We rent sewer inspection equipment to contractors, and it comes back wet, dirty and knocked about.
For large sewers we need a tethered, wheeled pipe inspection crawler robot, 120 a year.

1. It works in round pipes of 700 to 3,000 mm. Crews lower it level, on one rope, through a round opening of 1,000 mm.
2. With the large-pipe equipment taken off, the same body must work in 300 mm pipes on six small driven wheels. We order those wheels separately.
3. The lens travels at least 330 mm above the pipe floor. On command it rises at least 240 mm more within 15 s. The picture stays level, and the camera stays up when power fails.
4. The camera turns endlessly about the pipe's axis, one turn within 10 s, and looks 110 degrees to each side of straight ahead. It lights both near walls and distant joints. The driver also sees behind.
5. It travels at 25 m/min or more, and climbs 15 degrees against 40 N of tether drag. On that slope it must not run away when power fails.
6. At least 50 mm is clear beneath it, between the wheels.
7. It weighs no more than 50 kg.
8. It runs from our reels: 110 V DC, 320 W, on a two-core tether of 7.5 mm that also carries the data. A stuck crawler is hauled out by the tether with 2,450 N.
9. It is sealed to IP68 at 10 m of water. The crew must see before each launch that the body is still tight. Our workshop tests bodies with 2 bar inside.
10. It works full shifts in air of 0 to 40 °C.
11. A wheel comes off on site with one hex key. In the workshop, a drive motor comes out without disturbing the gears or axles.

---

**What slope and tether ask of the wheels**

At the 50 kg limit, a 15 degree slope pulls back with 50 × 9.81 × sin 15° = 127 N. Tether drag adds 40 N and rolling resistance perhaps 14 N, so the tyres must push with about 181 N. On 254 mm tyres, 12 N m a side gives 2 × 12 / 0.127 = 189 N. Peak torque is twice that. At 40 rpm the crawler covers π × 0.254 × 40 = 32 m/min.

**Standing tall on a body made for small pipes**

The body must suit 300 mm pipes, so it stays narrow: an 84 mm wide shell with three axles a side, 132 mm apart. Big tyres could go straight onto its end axles. They would then stand 10 mm apart on a 264 mm wheelbase, and the lens would travel at 242 mm, below the 330 mm asked. Hub motors would put four more sealed motors and their leads out in the sewage, while the body still needed its own drive.

I choose removable side legs instead. They take the drive from the front and rear axles down 130 mm to four tyres on a 420 mm wheelbase. The lens then travels at 372 mm. The lowest corner of a leg is about 65 mm above the floor.

**One drive train for both jobs**

Two 36 V, 80 W motors lie end to end in the body, each with a 63:1 gearhead. A 20:30 bevel pair turns the middle axle, and 44-tooth spur gears with idlers turn the outer axles the same way. A block between the bevel wheels carries the tips of both gearhead shafts, so neither pinion overhangs.

A chain in the leg would need a tensioner, so each leg has gears in grease: 18, 51 and 36 teeth of module 2. Their 2:1 comes after the jaw coupling. If one wheel takes a side's whole 24 N m peak, the coupling carries 12 N m against its 17 N m rating. The tooth force is 24 / 0.036 = 667 N. The motor gives 0.1 N m × 63 × 1.5 × 2 × 0.65 = 12 N m at the wheels.

The separate spur gears are hobbed and case-hardened 16MnCr5. Axles and shafts are hardened 420 stainless with ground journals, and each leg's 18-tooth pinion is cut on its input shaft.

**Carrying the weight past the couplings**

Couplings can't carry the body. It sits on a 6 mm belly plate over two arched beams, which are joined to the legs by rails. If two diagonal wheels carry 50 kg, each takes 245 N, 218 mm from the centre: 53 N m. At a beam's dowel hole the section modulus is about 750 mm³, so even if one beam takes it all, the stress is 71 MPa against 240 MPa yield for 6061-T6.

Dowels line up legs and axles. One of each pair sits in a round hole and the other in a slot that points at it, so hole spacing can vary without jamming the joint.

**Raising a level camera that stays up**

A single arm would tip the camera by its own swing. Two pairs of 310 mm links form a parallelogram, and 60 degrees gives 310 × sin 60° = 268 mm of rise. Head and lamp, estimated at 3 kg, need 3 × 9.81 × 0.31 = 9.1 N m, and the links about 1.4 N m more. The drive gives 16 N m and takes 12 s.

A spur drive would need a brake. A single-start worm with a 5 degree lead holds by friction. The worm wheel's shaft turns in two bronze cones.

The 5 mm lift cable has a plug at each end and a slack bow at each pivot. The bows are laid out for a 19 mm bend radius.

**A head that never winds up its leads**

A wound lead would limit the turns, so power and video cross the roll axis in a 12-way slip ring. Roll and tilt each have a 12 mm gearmotor with a slip clutch. For roll, 0.2 N m × 3 × 0.9 gives 0.54 N m. A 1 kg camera 20 mm off its axis would need 0.2 N m, which leaves the rest for seal drag.

At 110 degrees of tilt, the bezel's corner is about 4 mm from the fork's base. Six spot and six flood LEDs have sealed lenses apart from the camera's window, and a removable lamp sits above. A second camera and lamp look back.

**Dry inside, and seen to be dry**

Body and head are filled with dry gas. A lamp on the nose shows the body's pressure. While the fill is above the water's 1 bar, a weak seal lets gas out before water gets in. With 2 bar inside, the 5 mm gear covers over the 71 mm gear rooms see more than the lid: about 0.75 × 0.2 × (71/5)² = 30 MPa, before their bores are counted.

The legs hold grease but no gas, so their lip seals face the water directly. This keeps the legs free of gas fittings, but a leak there gives no warning.

**A tail that takes the haul**

The tether socket sits in a hinged stainless tail, so the tether can pull from above without bending at the plug. If the pull is 15 degrees sideways, one pin carries 2450 × sin 15° × 158 / 34 + 2450 × cos 15° / 2 = 4.1 kN. Its 14 mm journal is sunk into the ear, which keeps shear off the thread: 27 MPa.

**Two wires for everything**

A converter makes 36 V from the tether's 110 V, and a modem takes off the data. The 36 V rail draws 7.9 A at most, or 284 W, from a 300 W converter. A chopper and resistor absorb what the wheels return downhill. If power or control fails, relays short the motors.

**Making 120 a year**

At this volume, casting tools would serve only 240 leg housings a year. Housings are milled from plate or block, round pieces turned, and links and flat rings laser-cut. Shapes therefore keep to round cutter corners and few set-ups. Bearings, seals, motors, couplings, tyres and the worm wheel are bought.

**Building and mending it**

Axles with their gears, pinion block and motors go into the shell first, then idlers and gear covers, boards and lid. The lift follows, then head, links, cradle, legs and wheels. The motor brackets are screwed down from above. With lift, lid, boards, tray and saddle off, a motor slides back 7 mm and lifts out past the gears. One M8 screw holds each wheel.

**Against the brief**

1. Pipes: met for size. At 700 mm, the folded lamp's top corner is about 200 mm from the pipe's axis. The light in 3,000 mm is to be tested. Opening: met, the tyres' diagonal is 843 mm. The rope's eye is rated 75 kg. Level hanging is to be tested.
2. Small pipes: to be tested with the small wheels. With 127 mm wheels reaching 85 mm out and the lamp taken off, the body needs about 275 mm for the head to turn freely. The lamp's lead port then needs a blanking plate.
3. Lens: met, 372 mm and 268 mm more in 12 s, level by geometry. Holding without power under vibration is to be tested.
4. View: met, endless roll at 9 s a turn, 110 degrees each way, and a rear camera. Lighting is to be tested.
5. Speed: met, 32 m/min. Climb: to be tested. At rated torque, 189 N against 181 N is a thin margin that rests on an assumed 65% efficiency; peak torque is twice that, and grip on wet pipe is open. Power loss: to be tested. I estimate a creep of 15 mm/s until the tether holds it.
6. Clearance: met, 65 mm.
7. Mass: estimated at 40 to 45 kg, to be weighed.
8. Voltage: met, 110 V. Power: not shown. The rail's 284 W and the converter's 15 W of heat leave 21 W of the 320 W for loss in the tether, whose resistance the buyer must give. The 2,450 N haul is to be proof-tested, above all the bracket's screws under a sideways pull, once their load and the pin's bending at its 8.5 mm thread relief are worked out.
9. Sealing at 10 m and the 2 bar test: to be tested. Tightness display: met for the body, but the lamp shows nothing of the head or the legs. That stays open: the lamp must also follow the head's pressure sensor, and each leg needs a plug for checking its grease for water.
10. Full shifts: missed as drawn. The lift driver (1.6 W) and the 12 V converter (2.2 W) have no heat path, and I estimate both above their 150 °C limit. Each needs a path to tray or lid before release. In still air at 40 °C the camera sheds 0.45 × 20 = 9 W at its 60 °C limit, but LEDs and zoom camera draw 24 W. The LEDs then dim, so the camera's shell needs more cooling surface.
11. Service: met for wheels and motors.

Two smaller points remain. At under four diameters, the lift cable's bends are tighter than moving cable usually allows; it needs wider bows or a cable rated for them. Its flexing life is to be tested, and several milled and laser-cut edges still need breaking for safe handling.

design.py (build123d, millimetres) builds the pieces and their assembly, and ends with product, the parts list, where each made piece names the folder of its shop programs. Its other words: bodies: what moves as one, the first standing still; joins: how the copies of a body hold; joints: a tree, each at 0 in the pose drawn; stops: copies that meet at the end of a range; loops: pins that close a linkage; couples: gears, screws, belts and cables; rolls: how it runs on the floor; cables: drawn only; order: each copy with the way it comes from, and how far; show: about six seconds of the product at work; along: threaded on before the wire is fixed; yearly: how many are made in a year; spec: the ratings, loads, sizes and flows of such a product; drives: what moves each axis; tools: tool points with their payload. Part 1 of 5:

FILE: design.py
"""Tethered six-wheel-drive pipe inspection crawler on its large-pipe extensions: x right, y forward, z up."""

from collections import defaultdict
from functools import cache, partial
from math import acos, asin, atan, atan2, copysign, cos, degrees, hypot, pi, radians, sin, sqrt, tan

from build123d import *


# ---------------------------------------------------------------- sizes
# A pair of numbers is a station from and to: out from the centre plane for what turns about x, forward for what turns about y.

# Axes
TYRE_D, TYRE_W, TYRE_X, LUGS = 254, 70, 218, 44
WHEELBASE, LEG_DROP, AXLE_PITCH = 420, 130, 132
AXLE_Z = TYRE_D / 2 + LEG_DROP
LIFT_Y, LIFT_Z, LINK_L, LIFT_RANGE, LIFT_STOP = -168, 337, 310, 60, 63
UPPER_PIVOT = (-18, 26)  # from the lower pivot, at both ends of the links
ROLL_Z, TILT_Y, TILT_RANGE = 372, 255, 110
TAIL_Y, TAIL_Z, TAIL_POSE = -224, 264, 17
TAIL_DROOP, TAIL_RISE = 20, 90  # its stops, below and above level

# Fits and seals
FIT, PRESS, EDGE, LEAD_IN = 0.05, 0.03, 0.3, 0.5  # FIT comes off a spigot or a plain journal, PRESS goes on a pin
JOURNAL, SLIDE, END_FLOAT = 0.01, 0.02, 0.1  # JOURNAL goes on a shaft under a ball bearing (k6) or off a pin that stands still (g6), SLIDE comes off under a seal or hub
DOWEL_SLOT = (0.03, 1)  # of two dowels, one goes into a round hole and one into a slot that points at it: play across and along
SLOT_DEPTH = 8  # of such a slot where it is blind
PITCH = {1.6: 0.35, 2: 0.4, 2.5: 0.45, 3: 0.5, 4: 0.7, 5: 0.8, 6: 1, 8: 1.25}  # ISO 261 coarse
CLEAR = {1.6: 1.8, 2: 2.4, 2.5: 2.9, 3: 3.4, 4: 4.5, 5: 5.5, 6: 6.6, 8: 9}  # ISO 273 medium
CAP_HEAD = {1.6: 3, 2: 3.8, 2.5: 4.5, 3: 5.5, 4: 7, 5: 8.5, 6: 10, 8: 13}  # ISO 4762
HEX_KEY = {1.6: 1.5, 2: 1.5, 2.5: 2, 3: 2.5, 4: 3, 5: 4, 6: 5, 8: 6}
GROOVE = {1.5: (2.1, 1.15), 2: (2.7, 1.55)}  # O-ring cord: groove width and depth, 23% squeeze
BEARINGS = {"6001": (12, 28, 8), "6004": (20, 42, 12), "6801": (12, 21, 5), "6804": (20, 32, 7), "6901": (12, 24, 6)}  # ISO 15
# Only the ring that turns is tight, and it is pressed on by that ring before the other slides home.
SEAT = {size: outside + 0.01 for size, (_, outside, _) in BEARINGS.items()}  # H7
TIGHT_SEAT = {size: outside - 0.01 for size, (_, outside, _) in BEARINGS.items()}  # M7
PORT_D, PORT_SHOULDER = 8, 14  # M8 x 1 fittings, with an O-ring under the shoulder

# Body, about the middle axle
BODY_SIDE, BODY_END, BODY_BOTTOM, BODY_TOP = 42, 178, -45, 49
CHEEK_END, CHEEK_TOP, CHEEK_R, TAIL_SLOT, NOSE = 191, 24, 8, 41, 8
CAVITY_W, CAVITY_L, CAVITY_R, CAVITY_FLOOR = 50, 332, 8.5, -25
CHAMBER_FLOOR, CHAMBER_WAIST, GEAR_ROOM, SEAL_LAND = 33.5, 12, 1, 1.5
LID_T, LID_EDGE, COVER_T, COVER_EDGE = 6, 2, 5, 1.5
AXLES = [(k * AXLE_PITCH, 0) for k in (-1, 0, 1)]
BODY_IDLERS = [(k * AXLE_PITCH / 2, 0) for k in (-1, 1)]
COVER_SCREWS = [(i * y, j * 36) for y in (33, 99, 164) for i in (-1, 1) for j in (-1, 1)]
COVER_DOWELS = [(y, 44.5) for y, _ in BODY_IDLERS]
LID_SCREWS = [(i * 35, y) for y in (-170, -34, 102, 170) for i in (-1, 1)]
LIFT_SCREWS = [(i * 35, y) for y in (-102, 34) for i in (-1, 1)]  # through lift base and lid
BELLY_SCREWS = [(i * 25, j * y) for y in (50, 140) for i in (-1, 1) for j in (-1, 1)]
VALVE_AT, STATUS_AT, HOME_AT = (27, -7), (12, 30), (-12, 146)
POD_W, POD_H, POD_T, POD_Z, POD_PITCH, POD_MODULE_D, POD_MODULE_L = 68, 24, 11, 39.5, 42, 20, 8
POD_EYES = [(i * POD_PITCH / 2, 0) for i in (-1, 1)]
POD_SCREWS = [(0, j * 5) for j in (-1, 1)]

# Wheel drive in the body, in grease
BODY_M, BODY_TEETH, BODY_GEAR, AXLE_GEAR_HUB = 1.5, 44, (34.5, 41.5), 17
AXLE_D, AXLE_HEX, BEVEL_HEX, HEX_PLAY, AXLE_END = 12, 13, 10, 0.1, 73
INNER_BEARING, CARRIER_FLANGE, CARRIER_D, CARRIER_SPIGOT, CARRIER_RING = 26, (47, 55.5), 60, 34, 50
IDLER_PIN_D, IDLER_PIN = 10, 25.5
BEVEL_M, BEVEL_TEETH, PINION_TEETH, BEVEL_FACE, BEVEL_FRONT = 1.5, 30, 20, 8, 14
MOTOR_X, MOTOR_FACE, MOTOR_D, MOTOR_L, MOTOR_PILOT, MOTOR_PCD, BRACKET_T = 3, 34, 42, 124, 28, 35, 8
BRACKET_Y, BRACKET_SHOULDER, BRACKET_SCREW_X = MOTOR_FACE - BRACKET_T / 2, (14, 18), 21.3
BRACKET_SCREWS = [(i * BRACKET_SCREW_X, j * BRACKET_Y) for i in (-1, 1) for j in (-1, 1)]  # into the floor, so that a motor comes out from above
NEEDLE, NEEDLE_SEAT, MOTOR_TIP = (8, 12, 8), 11.97, 7.5  # HK 0808 in an R7 seat, on the tip of each gearhead's shaft
BLOCK_W, BLOCK_L, BLOCK_TOP, BLOCK_FOOT = 21, 29, 9, -18
BLOCK_SCREWS, BLOCK_DOWELS = [(i * 6, 0) for i in (-1, 1)], [(0, j * 21) for j in (-1, 1)]
TRAY_W, TRAY_L, TRAY_T, TRAY_Z, POST_L, BOARD_T, BOARD_W = 48, 308, 2, 25, 6, 1.6, 46
TRAY_SCREWS = [(i * 8, j * BRACKET_Y) for i in (-1, 1) for j in (-1, 1)]
CONVERTER_Y, CONVERTER, MODEM_Y, MODEM = -124, (36.8, 57.9, 12.7), -78, (44, 28, 7)  # DOSA quarter brick
CONVERTER_HOLES = [(k * 13.1, k * 23.6) for k in (-1, 1)]
HEAT_BLOCK_W, HEAT_BLOCK_T, HEAT_BLOCK_Y, GAP_PAD_T = 28, 6, -126, 4  # from the converter's baseplate, on top, to the lid; the pad is squeezed 0.7
DRIVER_AT, DRIVER_H, DRIVER_BLOCK, DRIVER_PAD_T = (0, -6), 3.5, (20, 12, 11), 2.5  # from the wheel driver's slug, on top, to the lid; the pad is squeezed 0.6
BOARDS = {"Control board": (-22, 78), "Power board": (48, 56), "Drive board": (116, 74)}  # middle and length along the tray
DRIVER, BOARD_REST = (DRIVER_AT[0], DRIVER_AT[1] + BOARDS["Drive board"][0]), (19, 4.1)  # the rest stands between tray and board, under the driver
SADDLES, SADDLE_ARCH = (HEAT_BLOCK_Y, DRIVER[1]), 37  # under the tray at each pad, astride the motor: they take the pads' force to the floor
SADDLE_SCREWS = [(-copysign(BRACKET_SCREW_X, y), y) for y in SADDLES]  # in the leg that the motor leaves room for
RESISTOR, RESISTOR_AT, RESISTOR_LUG = (36, 49, 1), (MOTOR_X, 117), (14, 8, 3.5)  # the braking resistor lies on the floor, under the right motor

# Jaw couplings
COUPLING, COUPLING_D, COUPLING_GAP, SPIDER_W, SPIDER_BORE, COUPLING_KEY = (56, 98), 40, 16, 12, 17, 16  # size 19, its hubs faced short
COUPLING_HUB = (COUPLING[1] - COUPLING[0] - COUPLING_GAP) / 2

# Extensions
EXT_IN, EXT_SEAM, EXT_OUT, CROWN_R, LEG_W, LEG_END, LEG_CORNER = 107, 123, 139, 45, 102, 45, 10
FOOT_PAD_T, FOOT_PAD_L, FOOT_PAD_R = 4, 72, 12  # on the inner face, behind the wheel's bearing
ARCH, DIP, ARCH_R, DIP_R = [(140, -139), (55, -115)], (55, -45), (70, 200), 30
LEG_M, LEG_PINION_TEETH, LEG_IDLER_TEETH, LEG_TEETH = 2, 18, 51, 36  # the legs step down 2:1, so the body's train carries half the wheels' torque
LEG_PINION, LEG_GEAR, LEG_ROOM, LEG_WAIST, CROWN_ROOM, IDLER_HOLES = (121.5, 131.5), (122.5, 132.5), (121, 133.5), 10, 32, (22, 62)
CROWN, HUB = Vector(AXLE_PITCH, 0), Vector(WHEELBASE / 2, -LEG_DROP)
DOWN_LEG = (HUB - CROWN).normalized()
OUT_LEG = Vector(-DOWN_LEG.Y, DOWN_LEG.X)
UPPER_MESH, LOWER_MESH, LEG_L = LEG_M * (LEG_PINION_TEETH + LEG_IDLER_TEETH) / 2, LEG_M * (LEG_IDLER_TEETH + LEG_TEETH) / 2, (HUB - CROWN).length
IDLER_LEAN = acos((UPPER_MESH**2 + LEG_L**2 - LOWER_MESH**2) / (2 * UPPER_MESH * LEG_L))
LEG_IDLER = CROWN + (DOWN_LEG * cos(IDLER_LEAN) - OUT_LEG * sin(IDLER_LEAN)) * UPPER_MESH
LEG_SCREWS = [(222, -81), (184, -14), (142, -130), (84, -32)]  # heads stand on the inner face
TOE_SCREWS = [tuple(HUB + DOWN_LEG * 35 + OUT_LEG * k * 40)[:2] for k in (-1, 1)]  # sunk in the outer face
ARCH_SCREWS = [(40, -108)]  # sunk in the outer face, under the pocket
EXT_DOWEL, EXT_POCKET, EXT_POCKET_Z = (85, -100), (136, 44, 10.5), -75  # the pocket saves weight, and has a seal of its own
CROWN_CARRIER, CROWN_CARRIER_D, CROWN_SPIGOT, CROWN_PCD = (98.5, LEG_ROOM[0]), 82, 36, 52
HUB_FLANGE, HUB_CARRIER_D, HUB_SPIGOT, HUB_PCD, HUB_NOSE, HUB_NOSE_D, LEG_RING = 147.5, 80, 48, 60, 152.5, 44, 68
SHAFT_D, SHAFT_COLLAR, LEG_HEX, LEG_HEX_D, WHEEL_SHAFT, WHEEL_KEY, INPUT_END = 20, 26, 21, 23.5, (109, 189), 170, 81
LEG_PIN, LEG_PIN_ROOM = (111, 136.5), 0.1  # the cover locates the pin; its tip has room in the housing, which backs it up at peak torque

# Wheels
SPACER, SPACER_D, WHEEL_PCD = (149, 187), 60, 42
RIM_D, BEAD_D, BEAD_W, RIM_T, RIM_WEB, RIM_BORE, RIM_PCD = 134, 102, 54, 4, 8, 84, 93  # 4 inch bead seat
VALVE_SLOT, BEAD_GRIP = 8, 2.5  # the tyre is stretched over its seat by BEAD_GRIP

# Cradle
BELLY_T, BELLY_END, BELLY_TIP, BELLY_WAIST = 6, 167, 37, 66
BEAM_Y, BEAM_T, BEAM_H, BEAM_CROWN, RAIL_T, RAIL_L = 76, 12, 38, 24, 8, 224
BEAM_END = EXT_IN - RAIL_T
CRADLE_TOP = BODY_BOTTOM - BELLY_T
BEAM_TOP_SCREWS = [(i * x, j * BEAM_Y) for x in (58, 78) for i in (-1, 1) for j in (-1, 1)]
RAIL_ROWS, BEAM_ROWS = ([CRADLE_TOP - BEAM_H / 2 + k * pitch / 2 for k in (1, -1)] for pitch in (18, 22))
RAIL_SCREWS = [(i * 92, v) for i in (-1, 1) for v in RAIL_ROWS]
BEAM_END_SCREWS = [(i * BEAM_Y, v) for i in (-1, 1) for v in BEAM_ROWS]
# Dowels in the beams line the extensions up with the axles: through the plate into the shell, and through the rails into the covers
BEAM_TOP_DOWELS, BEAM_END_DOWELS = [(i * 14, j * BEAM_Y) for i in (-1, 1) for j in (-1, 1)], [(i * BEAM_Y, CRADLE_TOP - BEAM_H / 2) for i in (-1, 1)]

# Lift
LID_TOP = AXLE_Z + BODY_TOP + LID_T
LIFT_BASE_T, LIFT_BASE_EARS, LIFT_EAR_W = 4, (-140, 44), 82
LIFT_FLOOR, LIFT_ROOF, LIFT_SIDE, LIFT_BOX = LID_TOP + LIFT_BASE_T, 389, 25, (-198, 62)
LIFT_SHOULDER, LIFT_NECK, LIFT_BEVEL, END_PLATE_T, END_PLATE_SLOPE = 373, 22, 5, 5, 7
WORM_M, WORM_PD, WORM_TEETH, WORM_LEAD, WORM_L = 2, 23, 20, 6.28, 24  # single start, right hand, 5 degrees: it locks itself
WORM_Z = LIFT_Z + (WORM_PD + WORM_M * WORM_TEETH) / 2
WORM_BEARINGS, WORM_END, WORM_BORE_END, WORM_WHEEL_D, WORM_WHEEL_W, WORM_HUB_W = (-193, -143), -136, -133, 46, 18, 20
OLDHAM, OLDHAM_D, TONGUE_W, TONGUE_L, SLOT_PLAY = (-135.8, -127.5), 16, 4, 5, (0.1, 0.5)  # the disc between gearhead and worm lets their axes lie 0.5 apart; play across and along
LIFT_ROOM_W, LIFT_ROOM_R, WHEEL_SUMP = 31, 6.5, (24, 26, 2.5)
WHEEL_POCKETS, MOTOR_POCKETS = [(48, 353), (35, 361)], [((-136, 54), 340), ((-136, -4), 384)]  # length or stations, and top
EYE_Y, EYE_FLOOR, EYE_NOTCH = 17, 360, 32  # the lowering eye lies flush in the roof, over the centre of mass
LIFT_MOTOR_FACE, LIFT_MOTOR_D, LIFT_MOTOR_L, LIFT_MOTOR_PCD, LIFT_MOTOR_PILOT = -119, 28, 112, 22, 14
CAP_D, CAP_FLANGE, CAP_GROOVE = 29, 35, -3.5  # flange and O-ring
END_SCREWS = [(i * x, z) for x, z in ((17, 380), (20, 360)) for i in (-1, 1)]
BASE_SCREWS = [(i * 21.3, y) for y in (-190, -146, -70, -10, 52) for i in (-1, 1)]
FOOT_SCREWS = [(i * 8, LIFT_MOTOR_FACE - BRACKET_T / 2) for i in (-1, 1)]
HATCH, HATCH_D, LEAD_HOLE_D = (0, -38), 38, 28  # over the sockets for lift and head
LID_RINGS = [(HATCH, 42), ((0, FOOT_SCREWS[0][1]), 29)]  # O-rings round the hatch and round the motor bracket's screws
CONE_D, CONE_TIP, CONE_SPIGOT, LIFT_SHAFT_D, LIFT_HEX, LIFT_SQUARE = 34, 21, 22, 14, 15, 10  # spigot and shaft
LIFT_RESTS, HOME_GAP = [(i * 32, 136) for i in (-1, 1)], 1  # the folded lift lies on the rests
LINK, LINK_W, UPPER_LINK_W, LINK_EYE, PIN_D, BUSH_D = (38, 43), 18, 16, 24, 8, 10
LINK_NOSE, STOP_R = 24, 26  # the lower links' noses meet pins on the carrier at the top
CLIPS, CLIP_DROP, LIFT_CABLE_D, ELBOW_AT, HEAD_ELBOW_AT, HEAD_ELBOW_WAY = (150, 175), 4, 5, (-114, 334), (12, 128), Vector(1, -2).normalized()
ELBOW_FLANGE, ELBOW_HOLE, ELBOW_RING, ELBOW_AXIS, ELBOW_NOSE, LIFT_PLUG = (20, 32, 2.5), 12, 13.5, 7, 18, (10.5, 34)
ELBOW_SCREWS = [(0, j * 12) for j in (-1, 1)]
REAR_BOW, FRONT_BOW = (46, 20), (42, 36)  # the lift cable's slack: ahead of and above the rear plug and the front clip
LIFT_CABLE_BEND, CLIP_SQUEEZE = 3.8, 0.2  # it flexes at each move, so its bends have that many diameters' radius; the clips close on its jacket

# Camera carrier and roll axis
CARRIER, CARRIER_SIDE, CARRIER_BOTTOM, CARRIER_TOP, CARRIER_R = (92, 175), 37, -44, 36, 18
CARRIER_NOSE, CARRIER_NOSE_D = 155, 48
REST_L = ROLL_Z + CARRIER_BOTTOM - LID_TOP
ROLL_CAVITY, ROLL_COVER_D, ROLL_COVER_T, ROLL_COVER_PCD = 50, 66, 4, 58
ROLL_BEARINGS, ROLL_LAND, ROLL_FLANGE, ROLL_FLANGE_D, ROLL_PCD, ROLL_PILOT, ROLL_BORE = (150, 169.5), 22, (176, 182), 44, 34, 16, 6
HEAD_M, HEAD_PINION_TEETH, ROLL_TEETH, TILT_TEETH, HEAD_GEAR_W, HEAD_PINION_W = 0.5, 18, 54, 66, 4, 5
ROLL_CENTRES, TILT_CENTRES = (HEAD_M * (HEAD_PINION_TEETH + z) / 2 for z in (ROLL_TEETH, TILT_TEETH))
ROLL_GEAR, ROLL_GEAR_PCD, ROLL_MOUNT, MOUNT_WEB, MOUNT_PCD = 142, 14, 137, 2.5, 41
HEAD_MOTOR_D, HEAD_MOTOR_L, HEAD_MOTOR_SHAFT, HEAD_MOTOR_HOLES, SLIP_PCD = 12, 36, 9.5, 9, 17.5
HEAD_SHAFT, HEAD_BOARD_D, HEAD_POST = (3, 1), 48, 25
HEAD_POSTS = [(i * 19.5, 0) for i in (-1, 1)]
HALL_D, HALL_L, HALL_R, MAGNET_D, MAGNET_R, HALL_ANGLE = 3, 10, 12.7, 2, 11.2, 20  # the roll's home mark
VENT_D, VENT_SLOT, MOUNT_VENT = 2.5, (3, 2), (12.7, 160)  # the fill gas passes through mount and gear, and by slots in the shaft's end into its bore

# Lamp on the carrier
LAMP, LAMP_W, LAMP_Z, LAMP_BACK_W, LAMP_SHOULDER, LAMP_CROWN_R, LAMP_BLEND, LAMP_FOOT = (88, 164), 84, (410, 452), 48, 18, 39, 3, (36, 44)
LAMP_POCKET, LAMP_GLASS, GLASS_T, BEZEL_T = (54, 22, 12), (65, 33), 3, 3
LAMP_HOLLOW, LAMP_HOLLOW_X = (17, 32, 32), 29.5  # from below, to save weight
LAMP_PORT_Y, LAMP_MID, GLASS_SEAT = 124, sum(LAMP_Z) / 2, GLASS_T + 0.2  # the glass floats on its seal
LAMP_SCREWS = [(i * 12, LAMP_PORT_Y) for i in (-1, 1)]
LAMP_BEZEL_SCREWS = [(i * 37, j * 14) for i in (-1, 1) for j in (-1, 1)]
LAMP_BOARD_SCREWS = [(i * 21, 0) for i in (-1, 1)]

# Fork and camera; the camera's stations run forward from the tilt axis
FORK_BASE, FORK_SIDE, FORK_GAP, FORK_H, FORK_TIP_R, FORK_CORNER = 202, 48, 36, 72, 20, 6.5
DUCT_Y, DUCT_D, LEAD_WAY, FORK_COVER_T, FORK_COVER_ROOM = 193, 10, 13, 11, 9  # the camera's leads run under a cover on the left arm
FORK_COVER_SCREWS = [(y, j * 14.5) for y in (-62, -25) for j in (-1, 1)]
TRUNNION_D, TRUNNION_SEAT, KNOB_D, KNOB_T, KNOB_PCD, TRUNNION_FLAT = 12, 14, 28, 5, 20, 5  # the pins
TRUNNION_BORE, TRUNNION_FLANGE_T, TRUNNION_GROOVE, TILT_BEARING, TILT_SEAL = 8, 3, 41, 26, (22, 4)
CAMERA, CAMERA_SIDE, CAMERA_H, CAMERA_R, CAMERA_POCKET, CAMERA_FLOOR = (-32, 27), 35, 72, 16, (50, 58, 5.5), -23
FINS, FIN_GROOVE = 7, (4, 36, 4, 7, 3)  # cooling grooves above and below: width, length, depth, pitch and station
FRONT, LED_SEAT, LED_PCD, LED_COUNT, WINDOW_D, WINDOW_RING, LENS_D = 41, 33, 43, 12, 28, 23, 20
LED_LENS, LED_LENS_FLANGE, LED_STEM = 7, (10, 2), 6  # each LED has a sealed lens of its own, so that none shines into the camera's window
FRONT_SCREWS = [(i * 30, j * 31) for i in (-1, 1) for j in (-1, 1)]
BEZEL_PCD = 54  # a screw beside every second lens holds the bezel down on their seals
LED_BOARD_SCREWS = [(i * 19, j * 23) for i in (-1, 1) for j in (-1, 1)]
ZOOM, ZOOM_SCREWS, CHASSIS_T = (26, 28, 46), [(i * 8, 0) for i in (-1, 1)], 4
CHASSIS_SCREWS, TILT_MOTOR_FACE, TILT_GEAR = [(-18, 21), (8, 21), (-18, -8)], 13.5, 18.5
CHASSIS_DOWELS = [(-18, 2), (-1, 21)]  # they set the tilt gears' centres

# Tail; its stations run back from the pivot
TAIL_W, TAIL_BASE_T, TAIL_BASE_H, LUG_T, LUG_R = 40, 8, 38, 6, 12
TAIL_SCREWS = [(i * 7.5, j * 14) for i in (-1, 1) for j in (-1, 1)]
SWIVEL_D, SWIVEL, EAR_T, SOCKET_THREAD, SOCKET_DEPTH = 40, (LUG_R + 0.1, 30), 8.5, 20, 13
TAIL_PIN_D, TAIL_PILOT, TAIL_THREAD, TAIL_RELIEF, TAIL_PIN_HEAD = 14, 2.5, 10, (8.5, 1.5), (16, 3.5)  # M10 x 1; the journal is sunk in the ear, so that the thread takes no shear
SWIVEL_BORE, SOCKET_STEM, SOCKET_HEX, GLAND_HOLE, GLAND_CAP = 10, 9, 32, 16, (13.5, 20)
SOCKET_RING, SOCKET_CUP, GROMMET, TAIL_LEAD_D = 22, (12, 8), (17.5, 4.7), 3.2  # O-ring under the hexagon, potted cup for the terminals, and the grommet's flange, squeezed 0.7
PLUG_NUT, PLUG_NUT_D, PLUG_SLEEVE_D, PLUG_END, TETHER_D = (36, 56), 31, 16, 158, 7.5
TETHER = [(-467, 347), (-576, 394), (-740, 483), (-830, 531), (-921, 588), (-1010, 652)]

# Connectors on the boards, in each board's own plane: place, and turn in degrees
PLUGS = {
    "Control board": {"12 V": (18, 22, 90), "drivers": (0, 34, 0), "modem": (-7, -34.5, 0), "rear lamp": (7, -34.5, 0), "lift": (0, -10, 0), "head": (-6, -20, 0), "head data": (6, -20, 0),
                      "status": (18, 4, 90), "home": (-18, 4, 90)},
    "Power board": {"in": (-17.5, -8, 90), "36 V": (0, 23, 0), "12 V": (8.3, -23, 0), "brake": (-7, -23, 0)},
    "Drive board": {"36 V": (0, -32, 0), "signals": (0, -21.5, 0), "left motor": (-8, 25.5, 180), "right motor": (8, 25.5, 0),
                    "left encoder": (-8, 33, 0), "right encoder": (8, 33, 0)},
    "Head board": {"lift": (5.5, 15, 0), "lift data": (-6, 15, 0), "slip ring": (0, 7.5, 0), "roll": (13.5, -10, 0), "lamp": (16, 8, 90)},
    "LED board": {"slip ring": (0, 23, 0), "zoom": (20, -4, 90), "tilt": (-8, -24, 0)},
    "Lamp board": {"in": (0, 0, 0)},
}


# ---------------------------------------------------------------- features

X, Y, Z = Vector(1, 0, 0), Vector(0, 1, 0), Vector(0, 0, 1)
UP = (Align.CENTER, Align.CENTER, Align.MIN)
AHEAD = Plane(origin=(0, 0, 0), x_dir=-X, z_dir=Y)


def polar(r, angle):
    return (r * cos(radians(angle)), r * sin(radians(angle)))


def circle_of(pcd, count, first=0, centre=(0, 0)):
    return [tuple(c + p for c, p in zip(centre, polar(pcd / 2, first + 360 * k / count))) for k in range(count)]


def mirrored(points):
    return [(k * u, v) for k in (-1, 1) for u, v, *_ in map(tuple, points)]


def on_x(x, points):
    return [(x, y, z) for y, z in points]


def on_y(y, points, up=0):
    return [(x, y, z + up) for x, z in points]


def on_z(z, points):
    return [(x, y, z) for x, y in points]


def outline(points, radii=None):
    """A polygon; radii rounds the corners that it lists by number."""
    with BuildSketch() as sketch:
        area = sum(a[0] * b[1] - b[0] * a[1] for a, b in zip(points, [*points[1:], points[0]]))
        Polygon(*(points if area > 0 else points[::-1]), align=None)
        for k, r in (radii or {}).items():
            fillet(sketch.vertices().sort_by_distance((*points[k], 0))[0], r)
    return sketch.sketch


def rounded(w, h, r, centre=(0, 0)):
    with BuildSketch() as sketch:
        with Locations(centre):
            RectangleRounded(w, h, r)
    return sketch.sketch


def disc(d, centre=(0, 0)):
    with BuildSketch() as sketch:
        with Locations(centre):
            Circle(d / 2)
    return sketch.sketch


def hexagon(across):
    return outline(circle_of(across / cos(pi / 6), 6))


def d_shaft(d, flat):
    return disc(d) - outline([(flat, -d), (d, -d), (d, d), (flat, d)])


def section(outside, inside=None, edge=EDGE):
    """Half section of a round piece. outside and inside are rows (d, from, to) or (d, from, to, d at the end); outer corners are chamfered."""
    side = lambda rows: [p for d, a, b, *end in rows for p in (Vector(d / 2, a), Vector((end[0] if end else d) / 2, b))]
    loop = side(outside) + side(inside or [(0, outside[0][1], outside[-1][2])])[::-1]
    loop = [p for p, q in zip(loop, loop[1:] + loop[:1]) if (p - q).length > 1e-6]
    points = []
    for a, p, b in zip(loop[-1:] + loop, loop, loop[1:] + loop[:1]):
        come, go = (p - a).normalized(), (b - p).normalized()
        if edge and p.X > 0 and come.cross(go).Z > 0.99 and min((p - a).length, (b - p).length) > 3 * edge:
            points += [p - come * edge, p + go * edge]
        elif abs(come.cross(go).Z) > 1e-6:
            points.append(p)
    return Plane.XZ * outline([(p.X, p.Y) for p in points])


def ring(inner, outer, start, end):
    return section([(outer, start, end)], [(inner, start, end)], edge=0)


def cutter(*points):
    """What a tool takes out: (d, depth) pairs from the mouth down."""
    loop = [(0, 0, 0), *[(d / 2, 0, -depth) for d, depth in points]]
    return Solid.revolve(Face(Wire.make_polygon(loop + [(0, 0, loop[-1][2])] * (points[-1][0] > 0))), 360, Axis.Z)


def drilled(d, depth, point=140):
    return cutter((d, 0), (d, depth), (0, depth + d / 2 / tan(radians(point / 2))))


def plain(d, depth):
    return cutter((d, 0), (d, depth))


def tapped(d, engaged, pitch=None, depth=None, point=140):
    """A blind thread for a screw that enters so far, on a core hole that is deeper again."""
    pitch = pitch or PITCH[d]
    thread, core = round(engaged + 1.5 * pitch + 0.1, 1), round(d - pitch, 2)
    depth = depth or round(thread + 1.5 * pitch + 0.15, 1)
    return cutter((d, 0), (d, thread), (core, thread), (core, depth), (0, depth + core / 2 / tan(radians(point / 2))))


def jig_tapped(d, engaged, **more):
    return tapped(d, engaged, point=118, **more)


def countersunk(d, depth):
    head = 2.24 * d + 0.2
    return cutter((head, 0), (CLEAR[d], (head - CLEAR[d]) / 2), (CLEAR[d], depth))


def counterbored(d, sink, depth):
    head = round(2 * CAP_HEAD[d] + 1.4) / 2
    return cutter((head, 0), (head, sink), (CLEAR[d], sink), (CLEAR[d], depth))


def seat(d, depth, *below):
    """A bore with its lead-in; below: further (d, depth) steps."""
    steps = [(d, depth), *below]
    lower = [p for (_, top), (size, floor) in zip(steps, steps[1:]) for p in ((size, top), (size, floor))]
    return cutter((d + 2 * LEAD_IN, 0), (d, LEAD_IN), (d, depth), *lower)


def gland(bore, cord):
    """Face groove for an O-ring."""
    width, depth = GROOVE[cord]
    return Solid.revolve(ring(bore, bore + 2 * width, -depth, 0).face(), 360, Axis.Z)


def facing(way, point):
    return Plane(origin=point, z_dir=way).location


def holes(tool, way, points):
    """Sinks the tool into the face that looks that way, at each point."""
    with Locations(*[facing(way, p) for p in points]):
        add(tool, mode=Mode.SUBTRACT)


def pocket(sketch, plane, depth):
    extrude(plane * sketch, amount=depth, dir=-plane.z_dir, mode=Mode.SUBTRACT)


def slab(sketch, start, end, plane=Plane.XY, mode=Mode.ADD):
    extrude(plane.offset(start) * sketch, amount=end - start, dir=plane.z_dir, mode=mode)


def seal_groove(shape, cord, plane, land=SEAL_LAND):
    """Groove for a cord round an opening; shape(grow) is the opening's outline, grown."""
    width, depth = GROOVE[cord]
    pocket(shape(land + width) - shape(land), plane, depth)


def keyway(width, length, depth, radius, middle):
    """DIN 6885 A keyway in a shaft along z, on its +x side."""
    pocket(key_plan(width, length), Plane(origin=(radius + 1, 0, middle), x_dir=Z, z_dir=X), depth + 1)


def key_plan(width, length):
    with BuildSketch() as sketch:
        SlotOverall(length, width)
    return sketch.sketch


def dowel_slot(d, pair):
    """Takes the second of a pair of dowels, and points at the first."""
    (across, along), ((x0, y0), (x, y)) = DOWEL_SLOT, pair
    return Pos(x, y) * Rot(0, 0, degrees(atan2(y - y0, x - x0))) * key_plan(d + across, d + along)


def hub_keyway(width, reach, start, end):
    slab(outline([(0, -width / 2), (reach, -width / 2), (reach, width / 2), (0, width / 2)]), start, end, mode=Mode.SUBTRACT)


def room_for(module, teeth):
    return module * (teeth / 2 + 1) + GEAR_ROOM


def chambers(rooms, waist, grow):
    """Round rooms (centre, radius) for a train of gears, grown."""
    with BuildSketch() as sketch:
        for centre, radius in rooms:
            with Locations(centre):
                Circle(radius + grow)
        cusps = [v for v in sketch.vertices() if sum(abs((Vector(v) - Vector(c)).length - r - grow) < 1e-4 for c, r in rooms) > 1]
        fillet(cusps, waist - grow)
    return sketch.sketch


def flank(module, teeth, backlash):
    """A 20 degree involute flank: (radius, degrees from the tooth's middle) at root, foot, middle and tip."""
    pitch, pressure = module * teeth / 2, radians(20)
    base, root, tip = pitch * cos(pressure), pitch - 1.25 * module, pitch + module
    involute = lambda a: tan(a) - a
    half = lambda r: degrees((pi * module / 2 - backlash) / (2 * pitch) + involute(pressure) - involute(acos(min(base / r, 1))))
    foot = max(base, pitch - 0.9 * module)
    return [(root, half(foot) + degrees(0.15 * module / root)), *[(r, half(r)) for r in (foot, (foot + tip) / 2, tip)]]


def backlash_of(module):
    return max(0.08 * module, 0.06)


def toothed(module, teeth):
    """Outline of a spur gear, with a tooth on +x."""
    side, step, edges = flank(module, teeth, backlash_of(module)), 360 / teeth, []
    for k in range(teeth):
        rise, fall = [polar(r, k * step - a) for r, a in side], [polar(r, k * step + a) for r, a in side[::-1]]
        edges += [Edge.make_line(*rise[:2]), Edge.make_three_point_arc(*rise[1:]), Edge.make_three_point_arc(rise[-1], polar(side[-1][0], k * step), fall[0]),
                  Edge.make_three_point_arc(*fall[:3]), Edge.make_line(*fall[2:]), Edge.make_line(fall[-1], polar(side[0][0], (k + 1) * step - side[0][1]))]
    return Face(Wire(edges))


def meshing(turn, teeth, centre, next_teeth, next_centre):
    """How far the next gear is turned to mesh with one that is turned so far."""
    line = Vector(next_centre) - Vector(centre)
    way = degrees(atan2(line.Y, line.X))
    return way + 180 + 180 / next_teeth - (turn - way) * teeth / next_teeth


def cavity_plan(grow=0):
    return rounded(CAVITY_W + 2 * grow, CAVITY_L + 2 * grow, CAVITY_R + grow)


def body_chambers(grow=0):
    return chambers([(c, room_for(BODY_M, BODY_TEETH)) for c in AXLES + BODY_IDLERS], CHAMBER_WAIST, grow)


def leg_chambers(end, grow=0):
    rooms = [(CROWN, CROWN_ROOM), (LEG_IDLER, room_for(LEG_M, LEG_IDLER_TEETH)), (HUB, room_for(LEG_M, LEG_TEETH))]
    return chambers([((end * c.X, c.Y), r) for c, r in rooms], LEG_WAIST, grow)


def extension_pocket(grow=0):
    w, h, r = EXT_POCKET
    return rounded(w + 2 * grow, h + 2 * grow, r + grow, (0, EXT_POCKET_Z))


def lift_plan(grow=0):
    start, end = LIFT_Y - WHEEL_POCKETS[0][0] / 2, MOTOR_POCKETS[0][0][1]
    return rounded(LIFT_ROOM_W + 2 * grow, end - start + 2 * grow, LIFT_ROOM_R + grow, (0, (start + end) / 2))


def lead_room(grow=0):
    """Under the fork's cover, from the duct to the trunnion; x runs forward from the tilt axis."""
    with BuildSketch() as sketch:
        Circle(KNOB_D / 2 + 1 + grow)
        with Locations(((DUCT_Y - TILT_Y) / 2, 0)):
            SlotCenterToCenter(TILT_Y - DUCT_Y, LEAD_WAY + 2 * grow)
        fillet(sketch.vertices().filter_by_position(Axis.X, -KNOB_D, -1), 10 - grow)
    return sketch.sketch


def camera_opening(grow=0):
    w, h, r = CAMERA_POCKET
    return rounded(w + 2 * grow, h + 2 * grow, r + grow)


def lamp_opening(grow=0):
    return rounded(LAMP_POCKET[0] + 2 * grow, LAMP_POCKET[1] + 2 * grow, 4.5 + grow)


def board_posts(name):
    return [(i * (BOARD_W / 2 - 4), j * (BOARDS[name][1] / 2 - 4)) for i in (-1, 1) for j in (-1, 1)]


def module_posts(size):
    return [(i * (size[0] / 2 - 4), j * (size[1] / 2 - 4)) for i, j in ((-1, -1), (1, 1))]


# ---------------------------------------------------------------- body

@cache
def make_shell():
    with BuildPart() as shell:
        side = [(-BODY_END, BODY_BOTTOM), (BODY_END, BODY_BOTTOM), (BODY_END + NOSE, BODY_BOTTOM + 2 * NOSE), (BODY_END + NOSE, BODY_TOP - NOSE), (BODY_END, BODY_TOP), (-BODY_END, BODY_TOP),
                (-BODY_END, CHEEK_TOP), (-CHEEK_END, CHEEK_TOP - 9), (-CHEEK_END, -18)]
        slab(outline(side, {2: 12, 3: 8, 6: 6.5, 7: 18, 8: 12}), -BODY_SIDE, BODY_SIDE, Plane.YZ)
        slab(rounded(2 * BODY_SIDE, CHEEK_END + BODY_END + NOSE, CHEEK_R, (0, (BODY_END + NOSE - CHEEK_END) / 2)), BODY_BOTTOM, BODY_TOP, mode=Mode.INTERSECT)
        top = Plane.XY.offset(BODY_TOP)
        pocket(rounded(TAIL_SLOT, 40, 6.5, (0, -BODY_END - 20)), top, BODY_TOP - BODY_BOTTOM)
        pocket(cavity_plan(), top, BODY_TOP - CAVITY_FLOOR)
        seal_groove(cavity_plan, 2, top)
        holes(tapped(4, 6), Z, on_z(BODY_TOP, LID_SCREWS + LIFT_SCREWS))
        holes(jig_tapped(4, 7), Z, on_z(CAVITY_FLOOR, BRACKET_SCREWS + SADDLE_SCREWS + BLOCK_SCREWS))
        holes(drilled(4, 6, 118), Z, on_z(CAVITY_FLOOR, BLOCK_DOWELS))
        holes(jig_tapped(3, 7), Z, on_z(CAVITY_FLOOR, [RESISTOR_AT]))
        holes(tapped(6, 10), -Z, on_z(BODY_BOTTOM, BELLY_SCREWS))
        holes(drilled(6, 9), -Z, on_z(BODY_BOTTOM, BEAM_TOP_DOWELS[:1]))
        slab(dowel_slot(6, BEAM_TOP_DOWELS[:2]), BODY_BOTTOM, BODY_BOTTOM + SLOT_DEPTH, mode=Mode.SUBTRACT)
        holes(drilled(CLEAR[6], 9), -Z, on_z(BODY_BOTTOM, BEAM_TOP_DOWELS[2:]))  # room only: each beam's second dowel squares it to the plate
        wall = CHAMBER_FLOOR - CAVITY_W / 2
        for k in (-1, 1):
            face = Plane(origin=X * k * BODY_SIDE, x_dir=Y * k, z_dir=X * k)
            pocket(body_chambers(), face, BODY_SIDE - CHAMBER_FLOOR)
            seal_groove(body_chambers, 2, face)
            holes(seat(SEAT["6001"], CHAMBER_FLOOR - INNER_BEARING, (24, wall + 1)), X * k, on_x(k * CHAMBER_FLOOR, AXLES))
            holes(seat(IDLER_PIN_D, wall + 1), X * k, on_x(k * CHAMBER_FLOOR, BODY_IDLERS))
            holes(drilled(4, 7), X * k, on_x(k * BODY_SIDE, COVER_DOWELS))
            holes(tapped(4, 7), X * k, on_x(k * BODY_SIDE, COVER_SCREWS))
        holes(jig_tapped(5, 6), -Y, on_y(-BODY_END, TAIL_SCREWS, TAIL_Z - AXLE_Z))
        holes(jig_tapped(8, 6, pitch=1, depth=14), -Y, [(0, -BODY_END, TAIL_Z - AXLE_Z)])
        holes(jig_tapped(8, 8, pitch=1, depth=32), -Y, on_y(-CHEEK_END, [VALVE_AT]))
        holes(jig_tapped(3, 5), -Y, on_y(-BODY_END, POD_SCREWS, POD_Z))
        holes(drilled(5.5, 20, 118), -Y, on_y(-BODY_END, POD_EYES, POD_Z))
        holes(jig_tapped(8, 10, pitch=1, depth=22), Y, on_y(BODY_END + NOSE, [STATUS_AT]))
    return shell.part


@cache
def make_lid():
    with BuildPart() as lid:
        slab(rounded(2 * BODY_SIDE, 2 * BODY_END, 4), 0, LID_T)
        chamfer(lid.edges().group_by(Axis.Z)[-1], LID_EDGE)
        holes(countersunk(4, LID_T), Z, on_z(LID_T, LID_SCREWS))
        holes(plain(CLEAR[4], LID_T), Z, on_z(LID_T, LIFT_SCREWS))
        holes(seat(HATCH_D, LID_T), Z, on_z(LID_T, [HATCH]))
        for centre, bore in LID_RINGS:
            holes(gland(bore, 1.5), Z, on_z(LID_T, [centre]))
        holes(plain(8, LID_T), Z, on_z(LID_T, [HOME_AT]))  # M8 x 1
        holes(plain(4, LID_T), Z, on_z(LID_T, LIFT_RESTS))  # M4
    return lid.part


def carrier_screws(centre=(0, 0)):
    return circle_of((CARRIER_SPIGOT + CARRIER_RING) / 2 + 1, 3, 90, centre)


@cache
def make_gear_cover():
    with BuildPart() as cover:
        slab(rounded(2 * BODY_END - 2, BODY_TOP - BODY_BOTTOM, 10, (0, (BODY_TOP + BODY_BOTTOM) / 2)), 0, COVER_T)
        chamfer(cover.edges().group_by(Axis.Z)[-1], COVER_EDGE)
        holes(seat(CARRIER_SPIGOT, COVER_T), Z, on_z(COVER_T, AXLES))
        holes(countersunk(4, COVER_T), Z, on_z(COVER_T, COVER_SCREWS))
        holes(plain(4, COVER_T), Z, on_z(COVER_T, COVER_DOWELS[:1]))
        slab(dowel_slot(4, COVER_DOWELS), 0, COVER_T, mode=Mode.SUBTRACT)
        holes(countersunk(3, COVER_T), -Z, on_z(0, [p for axle in AXLES for p in carrier_screws(axle)]))
    return cover.part


@cache
def make_seal_carrier():
    bearing_d, bearing_w, (flange, end) = SEAT["6001"], BEARINGS["6001"][2] + 2 * END_FLOAT, CARRIER_FLANGE
    with BuildPart() as carrier:
        revolve(section([(CARRIER_SPIGOT - FIT, BODY_SIDE, flange), (CARRIER_D, flange, end - 2), (CARRIER_D, end - 2, end, CARRIER_D - 4)],
                        [(bearing_d, BODY_SIDE, BODY_SIDE + bearing_w), (22, BODY_SIDE + bearing_w, end - 1), (AXLE_D + 1, end - 1, end)]), Axis.Z)
        holes(gland(CARRIER_RING, 1.5), -Z, [(0, 0, flange)])
        holes(tapped(3, 5), -Z, on_z(flange, carrier_screws()))
    return carrier.part


def shaft_section(ground, turned, stock):
    """ground, turned: rows of section(); stock: what the ground ones have on their diameter before hardening."""
    return section(sorted([(d + stock, start, end) for d, start, end in ground] + turned, key=lambda row: row[1]), edge=EDGE + stock / 10)


AXLE_GEAR_SEAT = (INNER_BEARING + BEARINGS["6001"][2], BODY_SIDE)
AXLE_LAND = BODY_SIDE + BEARINGS["6001"][2]
AXLE_ROUNDS = [(AXLE_D + JOURNAL, INNER_BEARING, AXLE_GEAR_SEAT[0]), (AXLE_D + JOURNAL, BODY_SIDE, AXLE_LAND), (AXLE_D - SLIDE, AXLE_LAND, AXLE_END)]


def flats(across, start, end):
    slab(disc(2 * across) - hexagon(across - HEX_PLAY), start, end, mode=Mode.SUBTRACT)


@cache
def make_end_axle(stock=0):
    with BuildPart() as axle:
        revolve(shaft_section(AXLE_ROUNDS, [(15, *AXLE_GEAR_SEAT)], stock), Axis.Z)
        flats(AXLE_HEX, *AXLE_GEAR_SEAT)
        keyway(4, COUPLING_KEY, 2.5, AXLE_D / 2, COUPLING[0] + COUPLING_KEY / 2)
    return axle.part


@cache
def make_middle_axle(stock=0):
    with BuildPart() as axle:
        revolve(shaft_section(AXLE_ROUNDS, [(9, BEVEL_FRONT - 3, BEVEL_FRONT), (11.5, BEVEL_FRONT, INNER_BEARING), (15, *AXLE_GEAR_SEAT)], stock), Axis.Z)
        revolve(ring(7, 10, BEVEL_FRONT - 1, BEVEL_FRONT), Axis.Z, mode=Mode.SUBTRACT)  # DIN 6799 size 7
        flats(BEVEL_HEX, BEVEL_FRONT, INNER_BEARING)
        flats(AXLE_HEX, *AXLE_GEAR_SEAT)
        keyway(4, COUPLING_KEY, 2.5, AXLE_D / 2, COUPLING[0] + COUPLING_KEY / 2)  # for a small wheel
    return axle.part


@cache
def make_axle_gear():
    with BuildPart() as gear:
        slab(toothed(BODY_M, BODY_TEETH), *BODY_GEAR)
        slab(disc(AXLE_GEAR_HUB), *AXLE_GEAR_SEAT)
        slab(hexagon(AXLE_HEX), *AXLE_GEAR_SEAT, mode=Mode.SUBTRACT)
    return gear.part


def idler(module, teeth, width, bearing):
    (_, bearing_d, bearing_w), (start, end) = BEARINGS[bearing], width
    with BuildPart() as gear:
        slab(toothed(module, teeth), start, end)
        holes(seat(TIGHT_SEAT[bearing], bearing_w, (bearing_d - 3, end - start)), Z, [(0, 0, end)])
    return gear.part


@cache
def make_body_idler():
    return idler(BODY_M, BODY_TEETH, BODY_GEAR, "6901")


@cache
def make_body_idler_pin():
    shoulder = BODY_GEAR[1] - BEARINGS["6901"][2]
    with BuildPart() as pin:
        revolve(section([(IDLER_PIN_D + PRESS, IDLER_PIN, CHAMBER_FLOOR), (15, CHAMBER_FLOOR, shoulder), (AXLE_D - JOURNAL, shoulder, BODY_SIDE - 0.1)]), Axis.Z)
    return pin.part


@cache
def make_motor_bracket():
    """Lies across the cavity; z runs from the pinion to the gearhead's face."""
    side, (neck, shoulder) = CAVITY_W / 2 - FIT, BRACKET_SHOULDER
    half = [(side, CAVITY_FLOOR), (side, shoulder), (neck, shoulder), (neck, TRAY_Z)]
    with BuildPart() as bracket:
        slab(outline(half + [(-x, y) for x, y in half[::-1]], {2: 3.5, 5: 3.5}), 0, BRACKET_T)
        holes(seat(MOTOR_PILOT, BRACKET_T), Z, [(-MOTOR_X, 0, BRACKET_T)])
        holes(countersunk(4, BRACKET_T), -Z, on_z(0, circle_of(MOTOR_PCD, 4, 45, (-MOTOR_X, 0))))
        holes(plain(CLEAR[4], shoulder - CAVITY_FLOOR), Y, [(x, shoulder, BRACKET_T / 2) for x, _ in BRACKET_SCREWS[::2]])
        holes(jig_tapped(3, 4), Y, [(x, TRAY_Z, BRACKET_T / 2) for x, _ in TRAY_SCREWS[::2]])
    return bracket.part


@cache
def make_pinion_block():
    """Stands between the bevel wheels and carries the tips of both gearheads' shafts; the motors' brackets butt on its foot."""
    foot, column = MOTOR_FACE - BRACKET_T, BLOCK_L / 2
    half = [(foot, CAVITY_FLOOR), (foot, BLOCK_FOOT), (column, BLOCK_FOOT), (column, BLOCK_TOP)]
    with BuildPart() as block:
        slab(outline(half + [(-y, z) for y, z in half[::-1]], {2: 3.5, 5: 3.5}), -BLOCK_W / 2, BLOCK_W / 2, Plane.YZ)
        for k in (-1, 1):
            holes(seat(NEEDLE_SEAT, NEEDLE[2]), Y * k, [(k * MOTOR_X, k * column, 0)])
        holes(plain(CLEAR[4], BLOCK_TOP - CAVITY_FLOOR), Z, on_z(BLOCK_TOP, BLOCK_SCREWS))
        holes(plain(4, BLOCK_FOOT - CAVITY_FLOOR), Z, on_z(BLOCK_FOOT, BLOCK_DOWELS[:1]))
        slab(dowel_slot(4, BLOCK_DOWELS), CAVITY_FLOOR, BLOCK_FOOT, mode=Mode.SUBTRACT)
    return block.part


def tray_posts():
    posts = [(x, y + BOARDS[name][0]) for name in BOARDS for x, y in board_posts(name)]
    return posts + [(x, y + MODEM_Y) for x, y in module_posts(MODEM)]


def converter_screws():
    return [(x, y + CONVERTER_Y) for x, y in CONVERTER_HOLES]

@cache
def make_tray():
    with BuildPart() as tray:
        slab(rounded(TRAY_W, TRAY_L, 3), 0, TRAY_T)
        holes(plain(4.2, TRAY_T), Z, on_z(TRAY_T, tray_posts()))  # M3 self-clinching standoffs
        holes(plain(CLEAR[3], TRAY_T), Z, on_z(TRAY_T, TRAY_SCREWS + converter_screws()))
    return tray.part


@cache
def make_tray_saddle():
    """Lies between the cavity's walls, and is as high as the motors' brackets; z runs out along the motor."""
    side, (neck, shoulder) = CAVITY_W / 2 - FIT, BRACKET_SHOULDER
    with BuildPart() as saddle:
        with BuildSketch():
            add(outline([(-side, CAVITY_FLOOR), (side, CAVITY_FLOOR), (side, shoulder), (neck, shoulder), (neck, TRAY_Z), (-side, TRAY_Z)], {3: 3.5}))
            with Locations((-MOTOR_X, CAVITY_FLOOR)):
                SlotCenterToCenter(-2 * CAVITY_FLOOR, SADDLE_ARCH, rotation=90, mode=Mode.SUBTRACT)
        extrude(amount=BRACKET_T / 2, both=True)
        holes(plain(CLEAR[4], shoulder - CAVITY_FLOOR), Y, [(BRACKET_SCREW_X, shoulder, 0)])
    return saddle.part


@cache
def make_heat_block():
    with BuildPart() as block:
        slab(rounded(HEAT_BLOCK_W, HEAT_BLOCK_W, 3), 0, HEAT_BLOCK_T)
    return block.part


@cache
def make_driver_heat_block():
    with BuildPart() as block:
        slab(rounded(*DRIVER_BLOCK[:2], 2), 0, DRIVER_BLOCK[2])
    return block.part


def tray_board(name):
    with BuildPart() as board:
        slab(rounded(BOARD_W, BOARDS[name][1], 2), 0, BOARD_T)
        holes(plain(3.2, BOARD_T), Z, on_z(BOARD_T, board_posts(name)))
    return board.part


@cache
def make_control_board():
    return tray_board("Control board")


@cache
def make_power_board():
    return tray_board("Power board")


@cache
def make_drive_board():
    return tray_board("Drive board")


@cache
def make_rear_pod():
    """Holds the rear camera and lamp; z runs back from the shell."""
    with BuildPart() as pod:
        slab(key_plan(POD_H, POD_W), 0, POD_T)
        chamfer(pod.edges().group_by(Axis.Z)[-1], LEAD_IN)
        holes(seat(POD_MODULE_D, POD_MODULE_L, (5, POD_T)), Z, on_z(POD_T, POD_EYES))
        holes(gland(8, 1.5), -Z, on_z(0, POD_EYES))
        holes(counterbored(3, 4, POD_T), Z, on_z(POD_T, POD_SCREWS))
    return pod.part


# ---------------------------------------------------------------- tail

@cache
def make_tail_bracket():
    """About the pivot."""
    base, half = -BODY_END - TAIL_Y, TAIL_BASE_H / 2
    lug_end = [(-LUG_R * tan(radians(45 + k * TAIL_DROOP / 2)), k * LUG_R) for k in (1, -1)]
    with BuildPart() as bracket:
        side = [(base, -half), (base, half), (base - TAIL_BASE_T, half), (base - TAIL_BASE_T - 14, LUG_R), *lug_end, (base - TAIL_BASE_T - 14, -LUG_R), (base - TAIL_BASE_T, -half)]
        slab(outline(side, {3: 12, 4: LUG_R, 6: 12}), -TAIL_W / 2, TAIL_W / 2, Plane.YZ)  # the flat under the lugs' round ends stops the swivel, clear of any pull along the pipe
        with Locations((0, base - TAIL_BASE_T, 0)):
            Box(TAIL_W - 2 * LUG_T, 2 * base, TAIL_BASE_H, align=(Align.CENTER, Align.MAX, Align.CENTER), mode=Mode.SUBTRACT)
        chamfer(bracket.edges().filter_by(Axis.Z).group_by(Axis.Y)[-1], 6)  # clear of the slot's round corners
        holes(plain(TAIL_PIN_D, TAIL_W), X, [(TAIL_W / 2, 0, 0)])
        holes(plain(GLAND_HOLE, TAIL_BASE_T), Y, [(0, base, 0)])
        holes(plain(CLEAR[5], TAIL_BASE_T), Y, on_y(base, TAIL_SCREWS))
    return bracket.part


EAR = TAIL_W / 2 - LUG_T - 0.1


@cache
def make_tail_swivel():
    """z runs back from the pivot, which lies along x."""
    start, end = SWIVEL
    with BuildPart() as swivel:
        revolve(section([(SWIVEL_D, -LUG_R, end)], [(SWIVEL_BORE, -LUG_R, end - SOCKET_DEPTH), (SOCKET_THREAD, end - SOCKET_DEPTH, end)]), Axis.Z)  # M20 x 1
        ear = outline([(-LUG_R, start), (-LUG_R, -LUG_R), (LUG_R, -LUG_R), (LUG_R, start)], {1: LUG_R - 0.5, 2: LUG_R - 0.5})
        slab(disc(2 * SWIVEL_D), -LUG_R, start, mode=Mode.SUBTRACT)
        for k in (-1, 1):
            slab(ear, *sorted((k * EAR, k * (EAR - EAR_T))), Plane.YZ)
            holes(seat(TAIL_PIN_D, TAIL_PILOT, (TAIL_THREAD, EAR_T)), X * k, [(k * EAR, 0, 0)])
    return swivel.part


TAIL_PIN_THREAD, TAIL_PIN_NECK = (0.2 - EAR_T, -TAIL_PILOT - TAIL_RELIEF[1]), LUG_T + 0.2


@cache
def make_tail_pin():
    """z runs out from the ear's face. It is drawn tight on the floor of its seat, and turns in the lug."""
    (across, height), (tip, relief) = TAIL_PIN_HEAD, TAIL_PIN_THREAD
    with BuildPart() as pin:
        revolve(section([(TAIL_THREAD, tip, relief), (TAIL_RELIEF[0], relief, -TAIL_PILOT), (TAIL_PIN_D - FIT, -TAIL_PILOT, TAIL_PIN_NECK), (across + 2, TAIL_PIN_NECK, TAIL_PIN_NECK + height)]), Axis.Z)
        flats(across, TAIL_PIN_NECK, TAIL_PIN_NECK + height)
    return pin.part


# ---------------------------------------------------------------- extensions

TOE, HEEL = (HUB + DOWN_LEG * LEG_END + OUT_LEG * k * LEG_W / 2 for k in (1, -1))


def crown_tangent(point, hand):
    line = Vector(point) - CROWN
    return CROWN + Vector(polar(CROWN_R, degrees(atan2(line.Y, line.X) + hand * acos(CROWN_R / line.length))))


def extension_outline():
    half = [tuple(p)[:2] for p in (*ARCH[::-1], HEEL, TOE, crown_tangent(TOE, 1), crown_tangent(DIP, -1), DIP)]
    radii = {0: ARCH_R[1], 1: ARCH_R[0], 2: LEG_CORNER, 3: LEG_CORNER, 6: DIP_R}
    with BuildSketch() as sketch:
        add(outline(half + [(-u, v) for u, v in half[::-1]], radii | {13 - k: r for k, r in radii.items()}))
        with Locations(*mirrored([CROWN])):
            Circle(CROWN_R)
    return sketch.sketch


def foot_pad(end):
    up_edge = lambda low, high: low + (high - low) * (FOOT_PAD_L / (low - high).dot(DOWN_LEG))
    corners = [TOE, HEEL, up_edge(HEEL, Vector(ARCH[0])), up_edge(TOE, crown_tangent(TOE, 1))]
    return outline([(end * p.X, p.Y) for p in corners], {0: LEG_CORNER, 1: LEG_CORNER, 2: FOOT_PAD_R, 3: FOOT_PAD_R})


def crown_screws(centre=(0, 0)):
    return circle_of(CROWN_PCD, 4, 45, centre)


def hub_screws(centre=(0, 0)):
    return circle_of(HUB_PCD, 4, 45, centre)


INPUT_TIP = LEG_PINION[1] + 0.5 + BEARINGS["6801"][2]


@cache
def make_extension_cover():
    """The inner half, with the crowns' carriers and the wheel shafts' inner bearings."""
    floor, (_, bearing_d, bearing_w) = LEG_ROOM[0], BEARINGS["6004"]
    with BuildPart() as cover:
        slab(extension_outline(), EXT_IN, EXT_SEAM)
        for end in (-1, 1):
            slab(foot_pad(end), EXT_IN - FOOT_PAD_T, EXT_IN)
        chamfer(cover.edges().group_by(Axis.Z)[0], LEAD_IN)
        for end in (-1, 1):
            pocket(leg_chambers(end), Plane.XY.offset(EXT_SEAM), EXT_SEAM - floor)
        pocket(extension_pocket(), Plane.XY.offset(EXT_SEAM), EXT_SEAM - EXT_IN - 4)
        holes(seat(SEAT["6004"], bearing_w, (bearing_d - 6, bearing_w + 0.5)), Z, on_z(floor, mirrored([HUB])))
        holes(seat(AXLE_D, floor - LEG_PIN[0] + 0.5), Z, on_z(floor, mirrored([LEG_IDLER])))
        holes(plain(CROWN_SPIGOT, floor - EXT_IN), Z, on_z(floor, mirrored([CROWN])))
        holes(counterbored(4, 7, floor - EXT_IN), Z, on_z(floor, [p for c in mirrored([CROWN]) for p in crown_screws(c)]))
        holes(plain(CLEAR[5], EXT_SEAM - EXT_IN), -Z, on_z(EXT_IN, mirrored(LEG_SCREWS)))
        holes(tapped(5, 8), Z, on_z(EXT_SEAM, mirrored(TOE_SCREWS + ARCH_SCREWS)))
        holes(tapped(6, 10), -Z, on_z(EXT_IN, RAIL_SCREWS))
        holes(drilled(6, 8), -Z, on_z(EXT_IN, BEAM_END_DOWELS[:1]))
        slab(dowel_slot(6, BEAM_END_DOWELS), EXT_IN, EXT_IN + SLOT_DEPTH, mode=Mode.SUBTRACT)
        holes(drilled(6, 10), Z, on_z(EXT_SEAM, mirrored([EXT_DOWEL])))
    return cover.part


@cache
def make_extension_housing():
    """The outer half, with the gears' room, the input shafts' outer bearings and the hubs' carriers."""
    floor, seam = LEG_ROOM[1], Plane(origin=Z * EXT_SEAM, x_dir=-X, z_dir=-Z)
    with BuildPart() as housing:
        slab(extension_outline(), EXT_SEAM, EXT_OUT)
        chamfer(housing.edges().group_by(Axis.Z)[-1], LEAD_IN)
        for end in (-1, 1):
            pocket(leg_chambers(end), seam, floor - EXT_SEAM)
            seal_groove(lambda grow: leg_chambers(end, grow), 2, seam)
        pocket(extension_pocket(), seam, EXT_OUT - EXT_SEAM - 4)
        seal_groove(extension_pocket, 2, seam)
        holes(plain(HUB_SPIGOT, EXT_OUT - floor), -Z, on_z(floor, mirrored([HUB])))
        holes(seat(AXLE_D, LEG_PIN[1] - floor + 0.2), -Z, on_z(floor, mirrored([LEG_IDLER])))
        holes(seat(SEAT["6801"], INPUT_TIP + END_FLOAT - floor, (17, INPUT_TIP + 0.4 - floor)), -Z, on_z(floor, mirrored([CROWN])))
        holes(countersunk(4, EXT_OUT - floor), -Z, on_z(floor, [p for c in mirrored([HUB]) for p in hub_screws(c)]))
        holes(tapped(5, 9), -Z, on_z(EXT_SEAM, mirrored(LEG_SCREWS)))
        holes(counterbored(5, 8, EXT_OUT - EXT_SEAM), Z, on_z(EXT_OUT, mirrored(TOE_SCREWS + ARCH_SCREWS)))
        holes(drilled(6, 10), -Z, on_z(EXT_SEAM, mirrored([EXT_DOWEL])[:1]))
        slab(dowel_slot(6, mirrored([EXT_DOWEL])), EXT_SEAM, EXT_SEAM + SLOT_DEPTH, mode=Mode.SUBTRACT)
    return housing.part


@cache
def make_crown_carrier():
    (start, end), bearing_d, bearing_w = CROWN_CARRIER, SEAT["6001"], BEARINGS["6001"][2] + END_FLOAT
    with BuildPart() as carrier:
        revolve(section([(CROWN_CARRIER_D - 6, start, start + 3, CROWN_CARRIER_D), (CROWN_CARRIER_D, start + 3, EXT_IN), (CROWN_SPIGOT - FIT, EXT_IN, end)],
                        [(AXLE_D + 1, start, start + 1), (22, start + 1, end - bearing_w), (bearing_d, end - bearing_w, end)]), Axis.Z)
        holes(gland(LEG_RING, 2), Z, [(0, 0, EXT_IN)])
        holes(tapped(4, 5), Z, on_z(EXT_IN, crown_screws()))
    return carrier.part


HUB_BEARING = LEG_GEAR[1] + 0.5


@cache
def make_hub_carrier():
    bearing_d, bearing_w = SEAT["6004"], BEARINGS["6004"][2]
    with BuildPart() as carrier:
        revolve(section([(HUB_SPIGOT - FIT, LEG_ROOM[1], EXT_OUT), (HUB_CARRIER_D, EXT_OUT, HUB_FLANGE - 2), (HUB_CARRIER_D, HUB_FLANGE - 2, HUB_FLANGE, HUB_CARRIER_D - 4), (HUB_NOSE_D, HUB_FLANGE, HUB_NOSE)],
                        [(bearing_d, LEG_ROOM[1], HUB_BEARING + bearing_w), (35, HUB_BEARING + bearing_w, HUB_NOSE - 1), (SHAFT_D + 1, HUB_NOSE - 1, HUB_NOSE)]), Axis.Z)
        holes(gland(LEG_RING, 2), -Z, [(0, 0, EXT_OUT)])
        holes(tapped(4, 4.5), -Z, on_z(EXT_OUT, hub_screws()))
    return carrier.part


LEG_GEAR_SEAT = (LEG_GEAR[0], LEG_GEAR[1] - END_FLOAT)
INPUT_LAND, WHEEL_LAND = CROWN_CARRIER[1] - BEARINGS["6001"][2], HUB_BEARING + BEARINGS["6004"][2]
INPUT_ROUNDS = [(AXLE_D - SLIDE, INPUT_END, INPUT_LAND), (AXLE_D + JOURNAL, INPUT_LAND, CROWN_CARRIER[1]), (AXLE_D + JOURNAL, INPUT_TIP - BEARINGS["6801"][2], INPUT_TIP)]
WHEEL_ROUNDS = [(SHAFT_D + JOURNAL, WHEEL_SHAFT[0], LEG_ROOM[0]), (SHAFT_D + JOURNAL, LEG_GEAR_SEAT[1], WHEEL_LAND), (SHAFT_D - SLIDE, WHEEL_LAND, WHEEL_SHAFT[1])]
